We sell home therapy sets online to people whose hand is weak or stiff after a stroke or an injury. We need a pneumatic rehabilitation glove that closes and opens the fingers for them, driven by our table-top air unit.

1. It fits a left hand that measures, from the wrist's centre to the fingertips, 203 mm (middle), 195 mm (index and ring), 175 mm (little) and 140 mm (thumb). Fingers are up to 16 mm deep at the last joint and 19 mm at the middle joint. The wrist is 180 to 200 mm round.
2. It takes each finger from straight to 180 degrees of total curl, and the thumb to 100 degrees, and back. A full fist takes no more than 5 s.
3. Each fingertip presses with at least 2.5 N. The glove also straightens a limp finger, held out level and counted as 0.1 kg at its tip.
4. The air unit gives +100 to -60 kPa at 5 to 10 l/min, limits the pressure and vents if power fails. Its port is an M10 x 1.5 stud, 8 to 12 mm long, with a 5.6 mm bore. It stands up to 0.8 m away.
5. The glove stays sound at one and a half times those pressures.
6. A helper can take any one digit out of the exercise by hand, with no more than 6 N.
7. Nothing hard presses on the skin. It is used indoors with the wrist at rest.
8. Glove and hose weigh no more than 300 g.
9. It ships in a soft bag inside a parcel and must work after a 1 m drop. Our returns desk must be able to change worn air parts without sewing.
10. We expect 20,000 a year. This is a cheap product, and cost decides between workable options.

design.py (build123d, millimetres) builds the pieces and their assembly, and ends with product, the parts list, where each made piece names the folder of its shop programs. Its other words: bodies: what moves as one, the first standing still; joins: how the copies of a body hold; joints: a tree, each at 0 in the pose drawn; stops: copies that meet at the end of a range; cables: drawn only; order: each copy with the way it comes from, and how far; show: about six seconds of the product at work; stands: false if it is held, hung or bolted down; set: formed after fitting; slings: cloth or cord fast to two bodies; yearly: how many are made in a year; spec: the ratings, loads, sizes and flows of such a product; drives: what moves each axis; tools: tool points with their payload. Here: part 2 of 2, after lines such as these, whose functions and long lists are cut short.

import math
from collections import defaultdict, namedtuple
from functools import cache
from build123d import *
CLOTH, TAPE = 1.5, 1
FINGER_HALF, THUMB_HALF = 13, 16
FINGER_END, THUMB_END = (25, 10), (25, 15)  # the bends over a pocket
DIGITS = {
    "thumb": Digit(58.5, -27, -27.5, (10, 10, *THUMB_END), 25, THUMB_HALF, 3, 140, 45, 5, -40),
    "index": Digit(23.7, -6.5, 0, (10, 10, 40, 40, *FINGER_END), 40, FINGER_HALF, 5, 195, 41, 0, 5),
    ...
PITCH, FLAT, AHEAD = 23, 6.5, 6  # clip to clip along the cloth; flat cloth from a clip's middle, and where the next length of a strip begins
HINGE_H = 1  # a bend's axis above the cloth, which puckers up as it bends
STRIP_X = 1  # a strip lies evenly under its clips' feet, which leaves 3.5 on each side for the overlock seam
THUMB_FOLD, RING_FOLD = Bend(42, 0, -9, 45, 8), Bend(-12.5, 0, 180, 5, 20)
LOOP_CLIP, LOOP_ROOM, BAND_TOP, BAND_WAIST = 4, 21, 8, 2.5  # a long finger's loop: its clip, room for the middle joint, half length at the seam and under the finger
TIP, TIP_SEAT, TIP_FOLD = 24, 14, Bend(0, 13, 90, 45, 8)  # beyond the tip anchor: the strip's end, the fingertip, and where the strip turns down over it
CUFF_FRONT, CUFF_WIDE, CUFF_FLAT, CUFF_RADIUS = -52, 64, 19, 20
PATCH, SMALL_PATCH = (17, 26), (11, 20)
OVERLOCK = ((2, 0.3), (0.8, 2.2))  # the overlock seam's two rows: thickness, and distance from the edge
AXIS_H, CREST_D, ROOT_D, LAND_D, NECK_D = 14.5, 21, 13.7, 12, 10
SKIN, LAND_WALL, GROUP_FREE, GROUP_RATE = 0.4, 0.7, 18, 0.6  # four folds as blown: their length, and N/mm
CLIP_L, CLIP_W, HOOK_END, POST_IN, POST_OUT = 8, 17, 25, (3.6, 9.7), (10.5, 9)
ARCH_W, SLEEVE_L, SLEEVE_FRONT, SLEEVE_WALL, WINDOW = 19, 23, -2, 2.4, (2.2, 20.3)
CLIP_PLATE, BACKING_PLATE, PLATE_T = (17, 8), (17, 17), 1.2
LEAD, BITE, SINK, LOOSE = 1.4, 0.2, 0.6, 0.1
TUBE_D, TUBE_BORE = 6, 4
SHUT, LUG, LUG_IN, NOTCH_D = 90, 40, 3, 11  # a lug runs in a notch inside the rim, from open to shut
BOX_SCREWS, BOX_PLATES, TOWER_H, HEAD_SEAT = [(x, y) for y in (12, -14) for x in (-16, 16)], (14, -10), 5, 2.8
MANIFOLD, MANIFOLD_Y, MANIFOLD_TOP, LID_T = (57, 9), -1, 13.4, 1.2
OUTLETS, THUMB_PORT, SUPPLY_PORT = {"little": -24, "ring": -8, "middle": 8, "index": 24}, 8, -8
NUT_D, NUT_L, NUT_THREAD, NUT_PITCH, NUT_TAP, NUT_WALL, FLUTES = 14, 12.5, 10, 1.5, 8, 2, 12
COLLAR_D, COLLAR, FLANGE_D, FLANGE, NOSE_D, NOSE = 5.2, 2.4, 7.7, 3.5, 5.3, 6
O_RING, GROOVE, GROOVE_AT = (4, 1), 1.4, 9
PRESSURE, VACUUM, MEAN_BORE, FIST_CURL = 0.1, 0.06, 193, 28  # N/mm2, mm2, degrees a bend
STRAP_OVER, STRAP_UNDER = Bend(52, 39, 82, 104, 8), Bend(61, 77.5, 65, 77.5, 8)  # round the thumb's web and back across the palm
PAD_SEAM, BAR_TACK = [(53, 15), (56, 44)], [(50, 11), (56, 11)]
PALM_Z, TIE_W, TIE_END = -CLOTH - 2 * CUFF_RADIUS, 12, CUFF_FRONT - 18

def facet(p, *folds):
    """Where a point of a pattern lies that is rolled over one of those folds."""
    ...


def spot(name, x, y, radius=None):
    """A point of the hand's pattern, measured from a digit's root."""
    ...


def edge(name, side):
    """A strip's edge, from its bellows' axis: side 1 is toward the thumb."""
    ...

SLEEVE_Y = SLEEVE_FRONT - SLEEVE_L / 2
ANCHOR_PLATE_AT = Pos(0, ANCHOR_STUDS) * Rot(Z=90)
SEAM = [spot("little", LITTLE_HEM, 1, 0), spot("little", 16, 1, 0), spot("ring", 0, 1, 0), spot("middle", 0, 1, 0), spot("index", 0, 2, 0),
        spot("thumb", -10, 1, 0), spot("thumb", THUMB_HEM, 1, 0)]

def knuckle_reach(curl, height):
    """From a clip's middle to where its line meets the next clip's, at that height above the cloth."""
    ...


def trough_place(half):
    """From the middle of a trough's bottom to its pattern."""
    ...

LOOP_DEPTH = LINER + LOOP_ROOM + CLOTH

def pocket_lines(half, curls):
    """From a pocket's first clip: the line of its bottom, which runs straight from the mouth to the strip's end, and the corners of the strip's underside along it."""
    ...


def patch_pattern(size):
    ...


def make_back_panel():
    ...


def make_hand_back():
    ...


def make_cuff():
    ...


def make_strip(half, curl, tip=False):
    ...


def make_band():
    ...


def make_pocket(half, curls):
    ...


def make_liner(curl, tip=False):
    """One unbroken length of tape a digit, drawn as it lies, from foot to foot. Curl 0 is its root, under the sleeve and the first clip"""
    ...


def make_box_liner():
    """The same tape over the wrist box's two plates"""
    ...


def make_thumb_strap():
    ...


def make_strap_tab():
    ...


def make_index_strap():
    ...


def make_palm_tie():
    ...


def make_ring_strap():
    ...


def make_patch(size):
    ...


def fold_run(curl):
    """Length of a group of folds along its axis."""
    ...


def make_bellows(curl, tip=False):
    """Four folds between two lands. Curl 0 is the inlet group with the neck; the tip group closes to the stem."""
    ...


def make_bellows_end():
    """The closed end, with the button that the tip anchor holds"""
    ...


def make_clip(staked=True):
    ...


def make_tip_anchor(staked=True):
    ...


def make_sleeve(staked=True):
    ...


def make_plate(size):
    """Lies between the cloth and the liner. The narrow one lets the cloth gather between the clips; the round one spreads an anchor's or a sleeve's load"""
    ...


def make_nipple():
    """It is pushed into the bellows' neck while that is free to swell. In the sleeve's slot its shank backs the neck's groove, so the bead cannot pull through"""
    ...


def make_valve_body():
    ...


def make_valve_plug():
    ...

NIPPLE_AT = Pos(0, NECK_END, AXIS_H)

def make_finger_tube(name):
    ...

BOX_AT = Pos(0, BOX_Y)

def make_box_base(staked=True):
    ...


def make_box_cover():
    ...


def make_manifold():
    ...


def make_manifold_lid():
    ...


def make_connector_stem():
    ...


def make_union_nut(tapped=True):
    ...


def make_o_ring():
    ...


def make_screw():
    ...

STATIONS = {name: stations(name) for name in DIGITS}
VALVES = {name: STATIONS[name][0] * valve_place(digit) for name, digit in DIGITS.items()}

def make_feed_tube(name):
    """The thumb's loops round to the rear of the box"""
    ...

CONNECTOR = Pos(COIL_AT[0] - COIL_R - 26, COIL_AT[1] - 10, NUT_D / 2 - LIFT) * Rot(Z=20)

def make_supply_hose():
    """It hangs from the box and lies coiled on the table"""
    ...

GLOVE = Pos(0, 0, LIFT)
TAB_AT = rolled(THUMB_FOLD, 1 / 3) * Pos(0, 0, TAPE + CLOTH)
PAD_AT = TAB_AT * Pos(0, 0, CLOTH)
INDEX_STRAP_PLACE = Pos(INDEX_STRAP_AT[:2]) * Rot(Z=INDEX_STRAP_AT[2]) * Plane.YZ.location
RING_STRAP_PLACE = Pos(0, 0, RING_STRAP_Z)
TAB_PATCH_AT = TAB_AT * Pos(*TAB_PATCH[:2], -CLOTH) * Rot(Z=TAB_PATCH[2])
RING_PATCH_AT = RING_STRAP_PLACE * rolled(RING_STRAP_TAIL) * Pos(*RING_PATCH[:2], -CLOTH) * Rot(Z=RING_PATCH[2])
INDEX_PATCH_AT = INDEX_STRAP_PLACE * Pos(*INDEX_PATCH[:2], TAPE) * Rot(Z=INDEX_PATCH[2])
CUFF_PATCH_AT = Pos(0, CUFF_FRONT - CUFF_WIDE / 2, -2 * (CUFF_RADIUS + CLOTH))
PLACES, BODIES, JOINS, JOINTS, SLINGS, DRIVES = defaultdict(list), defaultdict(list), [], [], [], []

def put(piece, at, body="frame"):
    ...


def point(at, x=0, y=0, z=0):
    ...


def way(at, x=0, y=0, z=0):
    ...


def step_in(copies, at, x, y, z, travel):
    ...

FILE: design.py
def surplus(name):
    """By how much the end of a straight digit's pocket lies beyond the wearer's fingertip."""
    digit = DIGITS[name]
    end = STATIONS[name][0] * Pos(0, (len(digit.curls) + 1) * PITCH + TIP_SEAT)
    return (end.position - Vector(0, CUFF_FRONT, -CLOTH - CUFF_RADIUS)).length - digit.fingertip


def opening_torque(length):
    """What the vacuum and the folds' own spring give at a bend whose folds have that length, in N m, rounded down; the pressure gives more."""
    return math.floor((VACUUM * MEAN_BORE + GROUP_RATE * (length - GROUP_FREE)) * (AXIS_H + CLOTH / 2) / 10) / 100


HERE, THREAD = Location(), "#d9480f fabric"
hand_back, panel, cuff = put("Hand back", HERE), put("Back panel", HERE), put("Cuff", HERE)
manifold, lid = put("Manifold", BOX_AT), put("Manifold lid", BOX_AT * Pos(0, MANIFOLD_Y, MANIFOLD_TOP + SINK))
STRIPS, FEET, LINING, STALLS, AIR, NEIGHBOURS, TOOLS, STOPS, FLOWS, SEAMS = ([] for _ in range(10))
FEEDS = {}

for name, digit in DIGITS.items():
    at, kind, last = STATIONS[name], "Thumb" if name == "thumb" else "Finger", len(digit.curls) + 1
    link = ["frame", "frame", *[f"{name} {k}" for k in range(1, last)]]
    sleeve, nipple = put("Base sleeve", at[0] * Pos(0, SLEEVE_Y)), put("Inlet nipple", at[0] * NIPPLE_AT)
    sleeve_plate = put("Backing plate", at[0] * Pos(0, SLEEVE_Y) * Rot(Z=90))
    bellows, strips, liner = [put("Inlet bellows", at[0])], [panel], [put("Liner root", at[1])]
    feet, plates = [put("Guide clip", at[1])], [put("Clip plate", at[1])]
    for k, curl in enumerate(digit.curls, 2):
        tip = k == last
        bellows.append(put(("Thumb tip bellows" if name == "thumb" else "Tip bellows") if tip else f"Bellows {curl}{'ab'[k % 2]}", at[k - 1], link[k - 1]))
        strips.append(put(f"{kind} tip strip" if tip else f"{kind} strip {curl}", at[k], link[k]))
        liner.append(put(f"{kind} tip liner" if tip else f"Liner {curl}", at[k], link[k]))
        feet.append(put("Tip anchor" if tip else "Guide clip", at[k], link[k]))
        plates.append(put("Backing plate", at[k] * ANCHOR_PLATE_AT, link[k]) if tip else put("Clip plate", at[k], link[k]))
    bellows.append(put("Bellows end", at[last], link[last]))
    pocket_at = at[digit.pocket] * pocket_lines(digit.half, digit.curls[digit.pocket - 1:])[0]
    pocket = put("Thumb pocket" if name == "thumb" else "Fingertip pocket", pocket_at * trough_place(digit.half), link[last])
    SLINGS.append([pocket, link[digit.pocket], link[last]])
    JOINS += [[pocket, strips[k - 1], "sew"] for k in (digit.pocket, last)]
    STALLS.append(step_in(pocket, pocket_at, 0, 0, -1, 6))
    if digit.pocket > LOOP_CLIP:
        loop = put("Finger loop", at[LOOP_CLIP] * Pos(0, 0, -CLOTH - LOOP_DEPTH) * trough_place(digit.half), link[LOOP_CLIP])
        JOINS.append([loop, strips[LOOP_CLIP - 1], "sew"])
        STALLS.insert(-1, step_in(loop, at[LOOP_CLIP], 0, 0, -1, 6))
    # A digit has no pins: it bends all along its cloth, and the wearer's hand ends the curl at about 180 degrees (the thumb at 100).
    # Each group of folds drives its own bend, but all are fed by one pressure: the controller cannot set them one by one
    gathered = fold_run(0) - surplus(name) / last
    for k, curl in enumerate(digit.curls, 1):
        joint = f"{name} bend {k}"
        JOINTS.append({"name": joint, "type": "hinge", "on": link[k], "moves": link[k + 1], "at": point(at[k], 0, knuckle_reach(curl, HINGE_H), HINGE_H),
                       "axis": way(at[k], -1), "range": [-curl, digit.most - curl], "flexes": bellows[k]})
        SLINGS += [[strips[k], link[k], link[k + 1]], [liner[k], link[k], link[k + 1]]]
        DRIVES.append({"joint": joint, "by": bellows[k:k + 2], "rated": opening_torque(gathered), "peak": opening_torque(fold_run(FIST_CURL)), "speed": 20})
        JOINS += [[feet[k - 1], bellows[k], "snap"], [feet[k], bellows[k], "snap"], [strips[k - 1], strips[k], "sew"]]
    finger_tube, feed = put(f"{name.title()} tube", at[0]), put(f"{name.title()} feed tube", HERE)
    valve, plug = put("Stopcock body", VALVES[name]), put("Stopcock plug", VALVES[name], f"{name} plug")
    JOINS += [[feet[-1], bellows[-1], "snap"], [sleeve, bellows[0], "snap"], [sleeve, sleeve_plate, "stake"], *[[foot, plate, "stake"] for foot, plate in zip(feet, plates)],
              [liner[0], hand_back, "sew"], *[[tape, strip, "glue"] for tape, strip in zip(liner, strips)],
              [nipple, bellows[0], "press"], [nipple, finger_tube, "press"], [valve, finger_tube, "press"], [valve, feed, "press"], [manifold, feed, "press"]]
    JOINTS.append({"name": f"{name} valve", "type": "hinge", "on": "frame", "moves": f"{name} plug", "at": point(VALVES[name]), "axis": way(VALVES[name], z=1), "range": [0, SHUT], "holds_by": [plug, valve]})
    STOPS += [{"joint": f"{name} valve", "at": end, "between": [plug, valve]} for end in (0, SHUT)]
    TOOLS.append({"on": feet[-1], "at": point(at[-1], z=-CLOTH), "payload_kg": 0.1})
    FLOWS.append({"of": "air", "bar": 10 * PRESSURE, "in": point(CONNECTOR, 0, COLLAR + FLANGE + NOSE - 1), "out": point(at[-1], 0, -CLIP_L, AXIS_H), "open": {f"{name} valve": 0}, "shut": {f"{name} valve": SHUT}, "bore": 2})
    FEEDS[name] = feed
    STRIPS += [step_in(strip, at[k], 0, 0, -1, 6) for k, strip in enumerate(strips[1:], 2)]
    FEET += [s for foot, plate, place in zip([sleeve, *feet], [sleeve_plate, *plates], at) for s in (step_in(foot, place, 0, 0, 1, 10), step_in(plate, place, 0, 0, -1, 6))]
    LINING += [step_in(tape, at[k], 0, 0, -1, 6) for k, tape in enumerate(liner, 1)]
    AIR[:0] = [{"group": f"{name} bellows", "steps": [{"put": bellows}, step_in(nipple, at[0], 0, -1, 0, 10)]},
               {**step_in(f"@{name} bellows", at[0], 1, 0, 0, 20), "aside": {copy: way(at[0], ARCH_W) for copy in NEIGHBOURS}},  # the other sleeves give way on the limp cloth
               step_in(finger_tube, at[0], 0, -1, 0, 24), step_in([valve, plug], VALVES[name], 0, -1, 0, 10)]
    NEIGHBOURS += [sleeve, sleeve_plate]
    for d, inset in OVERLOCK:  # the seam round the digit: the loops over its edge, and the needle's line
        left, right, rise = edge(name, -1) + inset, edge(name, 1) - inset, d / 2
        end = [Pos(STRIP_X, TIP - digit.half) * Rot(Z=-angle) * Pos(inset - digit.half, 0, rise) for angle in range(0, 181, 30)]
        end = [Pos(left, 0, rise), *[facet(place.position, TIP_FOLD) * place for place in end], Pos(right, 0, rise) * Rot(Z=180)]
        SEAMS.append({"d": d, "finish": THREAD, "through": [
            *[[link[k], point(at[k], left, 0, rise), way(at[k], y=1)] for k in range(2, last)], *[[link[last], point(at[last] * place), way(at[last] * place, y=1)] for place in end],
            *[[link[k], point(at[k], right, 0, rise), way(at[k], y=-1)] for k in range(last - 1, 1, -1)]]})

base, cover = put("Box base", BOX_AT), put("Box cover", BOX_AT)
screws = [put("Box screw", BOX_AT * Pos(x, y, HEAD_SEAT) * Rot(X=180)) for x, y in BOX_SCREWS]
box_plates, box_liner = [put("Backing plate", BOX_AT * Pos(0, y)) for y in BOX_PLATES], put("Box liner", BOX_AT)
hose, stem = put("Supply hose", HERE), put("Connector stem", CONNECTOR)
nut, o_ring = put("Union nut", CONNECTOR * Pos(0, COLLAR - NUT_WALL - 0.1) * Rot(X=-90), "union nut"), put("O-ring", CONNECTOR * Pos(0, GROOVE_AT) * Rot(X=-90))
JOINTS.append({"name": "union nut", "type": "hinge", "on": "frame", "moves": "union nut", "at": point(CONNECTOR), "axis": way(CONNECTOR, y=1)})
thumb_strap, tab, index_strap, ring_strap = put("Thumb strap", PAD_AT), put("Strap tab", TAB_AT * Pos(0, 0, -CLOTH) * Rot(Y=180)), put("Index strap", INDEX_STRAP_PLACE), put("Ring strap", RING_STRAP_PLACE)
palm_tie = put("Palm tie", Pos(0, 0, PALM_Z + CLOTH))
tab_patch, cuff_patch = put("Hook patch", TAB_PATCH_AT), put("Hook patch", CUFF_PATCH_AT)
index_patch, ring_patch = put("Small hook patch", INDEX_PATCH_AT), put("Small hook patch", RING_PATCH_AT)
# The wearer pulls the cuff and the three straps tight and hooks them on the black loop cloth; here only their seams are joins
JOINS += [[hand_back, panel, "sew"], [hand_back, cuff, "sew"], [manifold, lid, "weld"], *[[base, plate, "stake"] for plate in box_plates], [box_liner, cuff, "glue"], [manifold, hose, "press"], [stem, hose, "press"],
          [thumb_strap, cuff, "sew"], [tab, thumb_strap, "sew"], [index_strap, palm_tie, "sew"], [palm_tie, cuff, "sew"], [ring_strap, cuff, "sew"],
          [tab_patch, tab, "sew"], [cuff_patch, cuff, "sew"], [index_patch, index_strap, "sew"], [ring_patch, ring_strap, "sew"]]


def stitches(at, corners, zigzag=0):
    """A thread on the cloth through those corners of its pattern; with zigzag, it swings that far to each side every 2 mm."""
    spots = [Vector(c[:2]) for c in corners]
    if zigzag:
        run = Wire.make_polygon(spots, close=False)
        count = round(run.length / 2)
        path = [(run @ (k / count) + (run % (k / count)).rotate(Axis.Z, 90) * zigzag * (-1) ** k, run % (k / count)) for k in range(count + 1)]
    else:
        path = [(end, (b - a).normalized()) for a, b in zip(spots, spots[1:] + spots[:1]) for end in (a + (b - a).normalized() * 2, b - (b - a).normalized() * 2)]
        path.append(path[0])
    return {"d": 0.5, "finish": THREAD, "through": [["frame", point(at(p), p.X, p.Y, 0.25), way(at(p), along.X, along.Y)] for p, along in path]}


def binding(side, y):
    """The stitched binding on the cuff's edge, round one side of the wrist"""
    radius = CUFF_RADIUS + CLOTH + (side < 0) * (CLOTH + TAPE) / 2
    places = [Pos(side * CUFF_FLAT, y, -radius) * Rot(Y=side * angle) for angle in range(30, 151, 30)]
    return {"d": 1.6, "finish": "#18181a fabric", "through": [["frame", point(at, z=radius + 0.6), way(at, side)] for at in places]}


SEAMS += [binding(side, CUFF_FRONT - CUFF_WIDE + 1) for side in (1, -1)]
SEAMS += [stitches(lambda p: TAB_AT, BAR_TACK, 0.6), stitches(lambda p: facet(p, THUMB_FOLD, RING_FOLD), [spot("little", edge("little", -1), 1), *SEAM[1:-1], spot("thumb", edge("thumb", 1), 1)], 1),
          stitches(lambda p: PAD_AT * facet(p, STRAP_OVER), PAD_SEAM, 1),
          stitches(lambda p: TAB_PATCH_AT * Pos(0, 0, CLOTH), patch_pattern(PATCH).corners), stitches(lambda p: RING_PATCH_AT * Pos(0, 0, CLOTH), patch_pattern(SMALL_PATCH).corners),
          stitches(lambda p: INDEX_PATCH_AT * Pos(0, 0, -TAPE - CLOTH) * Rot(Y=180), patch_pattern(SMALL_PATCH).corners)]

# The flat seams come first. The feet are staked from the skin side while the glove lies open, each on a mandrel through its seat, and the liner is laid over the plates.
# Loops and pockets are then overlocked on, on a cup-feed machine, with the clips turned away. Last the bellows are pressed in from the side, from the little finger on.
# The feed tubes are pushed on the stopcocks as the manifold goes into its box.
ORDER = [
    {"put": [hand_back]}, step_in(panel, HERE, 0, 1, 0, 10), *STRIPS, step_in(cuff, HERE, 0, -1, 0, 10), step_in(cuff_patch, HERE, 0, -1, 0, 50),
    {"group": "thumb strap", "steps": [{"put": [thumb_strap]}, step_in(tab, TAB_AT, 0, -1, 0, 12), step_in(tab_patch, TAB_AT, 0, 0, -1, 5)]}, step_in("@thumb strap", HERE, 0, 1, 0, 130),
    {"group": "index strap", "steps": [{"put": [index_strap]}, step_in(index_patch, HERE, 1, 0, 0, 5), step_in(palm_tie, HERE, 0, 0, 1, 5)]}, step_in("@index strap", HERE, 0, 1, 0, 130),
    {"group": "ring strap", "steps": [{"put": [ring_strap]}, step_in(ring_patch, HERE, 0, 0, -1, 5)]}, step_in("@ring strap", HERE, 0, 1, 0, 130),
    *FEET, step_in(base, HERE, 0, 0, 1, 10), step_in(box_plates, HERE, 0, 0, -1, 6), step_in(box_liner, HERE, 0, 0, -1, 6), *LINING, *STALLS, *AIR,
    {"group": "hose", "steps": [{"put": [stem]}, step_in(o_ring, CONNECTOR, 0, 1, 0, 10), step_in(nut, CONNECTOR, 0, -1, 0, 25), step_in(hose, CONNECTOR, 0, -1, 0, 10)]},
    {"group": "manifold", "steps": [{"put": [manifold]}, step_in(lid, HERE, 0, 0, 1, 5), step_in([FEEDS[name] for name in OUTLETS], HERE, 0, 1, 0, 10),
                                    step_in(FEEDS["thumb"], HERE, 0, -1, 0, 10), step_in("@hose", HERE, 0, -1, 0, 10)]},
    step_in("@manifold", HERE, 0, 0, 1, 12), step_in(cover, HERE, 0, 0, 1, 15), step_in(screws, HERE, 0, 0, -1, 12),
]


def pose(**curls):
    """Joint values that give every bend of the digits named that curl."""
    return {f"{name} bend {k}": curl - lies for name, curl in curls.items() for k, lies in enumerate(DIGITS[name].curls, 1)}


if __name__ == "__main__":
    assembly = Compound(children=[
        *[at * make_hand_back() for at in PLACES["Hand back"]],  # Hand back
        *[at * make_back_panel() for at in PLACES["Back panel"]],  # Back panel
        *[at * make_cuff() for at in PLACES["Cuff"]],  # Cuff
        *[at * make_strip(FINGER_HALF, 10) for at in PLACES["Finger strip 10"]],  # Finger strip 10
        *[at * make_strip(FINGER_HALF, 25) for at in PLACES["Finger strip 25"]],  # Finger strip 25
        *[at * make_strip(FINGER_HALF, 40) for at in PLACES["Finger strip 40"]],  # Finger strip 40
        *[at * make_strip(FINGER_HALF, FINGER_END[-1], True) for at in PLACES["Finger tip strip"]],  # Finger tip strip
        *[at * make_strip(THUMB_HALF, 10) for at in PLACES["Thumb strip 10"]],  # Thumb strip 10
        *[at * make_strip(THUMB_HALF, 25) for at in PLACES["Thumb strip 25"]],  # Thumb strip 25
        *[at * make_strip(THUMB_HALF, THUMB_END[-1], True) for at in PLACES["Thumb tip strip"]],  # Thumb tip strip
        *[at * make_band() for at in PLACES["Finger loop"]],  # Finger loop
        *[at * make_pocket(FINGER_HALF, FINGER_END) for at in PLACES["Fingertip pocket"]],  # Fingertip pocket
        *[at * make_pocket(THUMB_HALF, THUMB_END) for at in PLACES["Thumb pocket"]],  # Thumb pocket
        *[at * make_liner(0) for at in PLACES["Liner root"]],  # Liner root
        *[at * make_liner(10) for at in PLACES["Liner 10"]],  # Liner 10
        *[at * make_liner(25) for at in PLACES["Liner 25"]],  # Liner 25
        *[at * make_liner(40) for at in PLACES["Liner 40"]],  # Liner 40
        *[at * make_liner(FINGER_END[-1], True) for at in PLACES["Finger tip liner"]],  # Finger tip liner
        *[at * make_liner(THUMB_END[-1], True) for at in PLACES["Thumb tip liner"]],  # Thumb tip liner
        *[at * make_box_liner() for at in PLACES["Box liner"]],  # Box liner
        *[at * make_thumb_strap() for at in PLACES["Thumb strap"]],  # Thumb strap
        *[at * make_strap_tab() for at in PLACES["Strap tab"]],  # Strap tab
        *[at * make_index_strap() for at in PLACES["Index strap"]],  # Index strap
        *[at * make_palm_tie() for at in PLACES["Palm tie"]],  # Palm tie
        *[at * make_ring_strap() for at in PLACES["Ring strap"]],  # Ring strap
        *[at * make_patch(PATCH) for at in PLACES["Hook patch"]],  # Hook patch
        *[at * make_patch(SMALL_PATCH) for at in PLACES["Small hook patch"]],  # Small hook patch
        *[at * make_bellows(0) for at in PLACES["Inlet bellows"]],  # Inlet bellows
        *[at * make_bellows(10) for at in PLACES["Bellows 10a"]],  # Bellows 10a
        *[at * make_bellows(10) for at in PLACES["Bellows 10b"]],  # Bellows 10b
        *[at * make_bellows(25) for at in PLACES["Bellows 25a"]],  # Bellows 25a
        *[at * make_bellows(25) for at in PLACES["Bellows 25b"]],  # Bellows 25b
        *[at * make_bellows(40) for at in PLACES["Bellows 40a"]],  # Bellows 40a
        *[at * make_bellows(40) for at in PLACES["Bellows 40b"]],  # Bellows 40b
        *[at * make_bellows(FINGER_END[-1], True) for at in PLACES["Tip bellows"]],  # Tip bellows
        *[at * make_bellows(THUMB_END[-1], True) for at in PLACES["Thumb tip bellows"]],  # Thumb tip bellows
        *[at * make_bellows_end() for at in PLACES["Bellows end"]],  # Bellows end
        *[at * make_clip() for at in PLACES["Guide clip"]],  # Guide clip
        *[at * make_tip_anchor() for at in PLACES["Tip anchor"]],  # Tip anchor
        *[at * make_sleeve() for at in PLACES["Base sleeve"]],  # Base sleeve
        *[at * make_plate(BACKING_PLATE) for at in PLACES["Backing plate"]],  # Backing plate
        *[at * make_plate(CLIP_PLATE) for at in PLACES["Clip plate"]],  # Clip plate
        *[at * make_nipple() for at in PLACES["Inlet nipple"]],  # Inlet nipple
        *[at * make_finger_tube("thumb") for at in PLACES["Thumb tube"]],  # Thumb tube
        *[at * make_finger_tube("index") for at in PLACES["Index tube"]],  # Index tube
        *[at * make_finger_tube("middle") for at in PLACES["Middle tube"]],  # Middle tube
        *[at * make_finger_tube("ring") for at in PLACES["Ring tube"]],  # Ring tube
        *[at * make_finger_tube("little") for at in PLACES["Little tube"]],  # Little tube
        *[at * make_valve_body() for at in PLACES["Stopcock body"]],  # Stopcock body
        *[at * make_valve_plug() for at in PLACES["Stopcock plug"]],  # Stopcock plug
        GLOVE * make_feed_tube("thumb"),  # Thumb feed tube-1
        GLOVE * make_feed_tube("index"),  # Index feed tube-1
        GLOVE * make_feed_tube("middle"),  # Middle feed tube-1
        GLOVE * make_feed_tube("ring"),  # Ring feed tube-1
        GLOVE * make_feed_tube("little"),  # Little feed tube-1
        *[at * make_manifold() for at in PLACES["Manifold"]],  # Manifold
        *[at * make_manifold_lid() for at in PLACES["Manifold lid"]],  # Manifold lid
        *[at * make_box_base() for at in PLACES["Box base"]],  # Box base
        *[at * make_box_cover() for at in PLACES["Box cover"]],  # Box cover
        *[at * make_screw() for at in PLACES["Box screw"]],  # Box screw
        GLOVE * make_supply_hose(),  # Supply hose-1
        *[at * make_connector_stem() for at in PLACES["Connector stem"]],  # Connector stem
        *[at * make_union_nut() for at in PLACES["Union nut"]],  # Union nut
        *[at * make_o_ring() for at in PLACES["O-ring"]],  # O-ring
    ])

ORANGE, BLACK_CLOTH, BLACK, WHITE = "#f2720c fabric", "#18181a fabric", "#2c2d30 plastic", "white plastic"
MADE = {
    ("fabric", BLACK_CLOTH): ["Hand back", "Cuff", "Thumb pocket", "Hook patch", "Small hook patch"],
    ("fabric", ORANGE): ["Back panel", "Finger strip 10", "Finger strip 25", "Finger strip 40", "Finger tip strip", "Thumb strip 10", "Thumb strip 25", "Thumb tip strip",
                         "Thumb strap", "Strap tab", "Index strap", "Palm tie", "Ring strap"],
    ("ABS", BLACK): ["Backing plate", "Clip plate", "Manifold", "Manifold lid", "Box cover"],
    ("acetal (POM)", BLACK): ["Inlet nipple", "Connector stem", "Union nut"],
}
BELLOWS = {"bought": "bellows actuator 21 x 13.7 for rehabilitation gloves, one piece, blown straight in TPU 92 Shore A, -0.6 to +1 bar (7 groups of folds; little finger 6, thumb 5)",
           "material": "TPU", "finish": "black rubber"}
STOPCOCK = {"bought": "three-way stopcock valve with T-bore plug, two 4 mm hose barbs and a plain vent hole, quarter turn, 2 bar, turning torque 0.07 N m", "material": "PP", "finish": WHITE}
PADDING = {"bought": "orthotic padding tape 20 x 2, knit-faced foam, self-adhesive, cut from the roll", "material": "foam", "finish": BLACK_CLOTH}
SOFT_TUBE = {"bought": "soft PVC tube 4 x 6, 80 Shore A, non-migrating", "material": "rubber", "finish": "black rubber", "tube": TUBE_D}
OPEN = pose(**dict.fromkeys(DIGITS, 0))
FIST = pose(thumb=12, index=FIST_CURL, middle=FIST_CURL, ring=FIST_CURL, little=FIST_CURL)  # the index finger stops the thumb
THREE = pose(thumb=20, ring=FIST_CURL, little=FIST_CURL)

product = {
    "name": "Pneumatic hand rehabilitation glove",
    "yearly": 20000,
    "stands": False,  # it is worn
    "pieces": {
        **{name: {"folder": name.lower().replace(" ", "_"), "material": material, "finish": finish} for (material, finish), names in MADE.items() for name in names},
        **{name: {"folder": name.lower().replace(" ", "_"), "material": "fabric", "finish": ORANGE, "inside": BLACK_CLOTH} for name in ("Finger loop", "Fingertip pocket")},
        **{name: {"folder": name.lower().replace(" ", "_"), "material": "ABS", "finish": BLACK, "set": True} for name in ("Guide clip", "Tip anchor", "Base sleeve", "Box base")},
        **{name: PADDING for name in PLACES if "liner" in name.lower()},
        **{name: BELLOWS for name in PLACES if "bellows" in name.lower()},
        "Stopcock body": STOPCOCK,
        "Stopcock plug": STOPCOCK,
        **{name: SOFT_TUBE for name in PLACES if name.endswith((" tube", " hose"))},
        "O-ring": {"bought": "ORING 4x1"},
        "Box screw": {"bought": "TAPPING 2.2x9.5"},
    },
    "bodies": dict(BODIES),
    "joins": JOINS,
    "joints": JOINTS,
    "stops": STOPS,
    "slings": SLINGS,
    "drives": DRIVES,
    "tools": TOOLS,
    # The glove has no electrics. Its one supply is air, +100 to -60 kPa at 5 to 10 l/min, from the pump unit, a controller in a case of its own:
    # connector, supply hose, manifold, then for each digit a feed tube, a stopcock, a finger tube and the bellows.
    "cables": SEAMS,
    "order": ORDER,
    "show": [
        {"move": OPEN, "seconds": 2}, {"move": FIST, "seconds": 1.6}, {"move": OPEN, "seconds": 1.6},
        {"move": {"index valve": SHUT, "middle valve": SHUT}, "seconds": 0.5}, {"move": THREE, "seconds": 1.4}],
    "spec": {
        "grams": 220,
        "flows": FLOWS,
        "loads": [*[{"in": copy, "bar": 10 * PRESSURE} for copy in (manifold, "Tip bellows-1")],
                  {"joint": "index valve", "newton_metres": 0.7}],  # a hard twist between thumb and finger; the five valves are alike
        "mates": [[nut, "M10"]]},
}
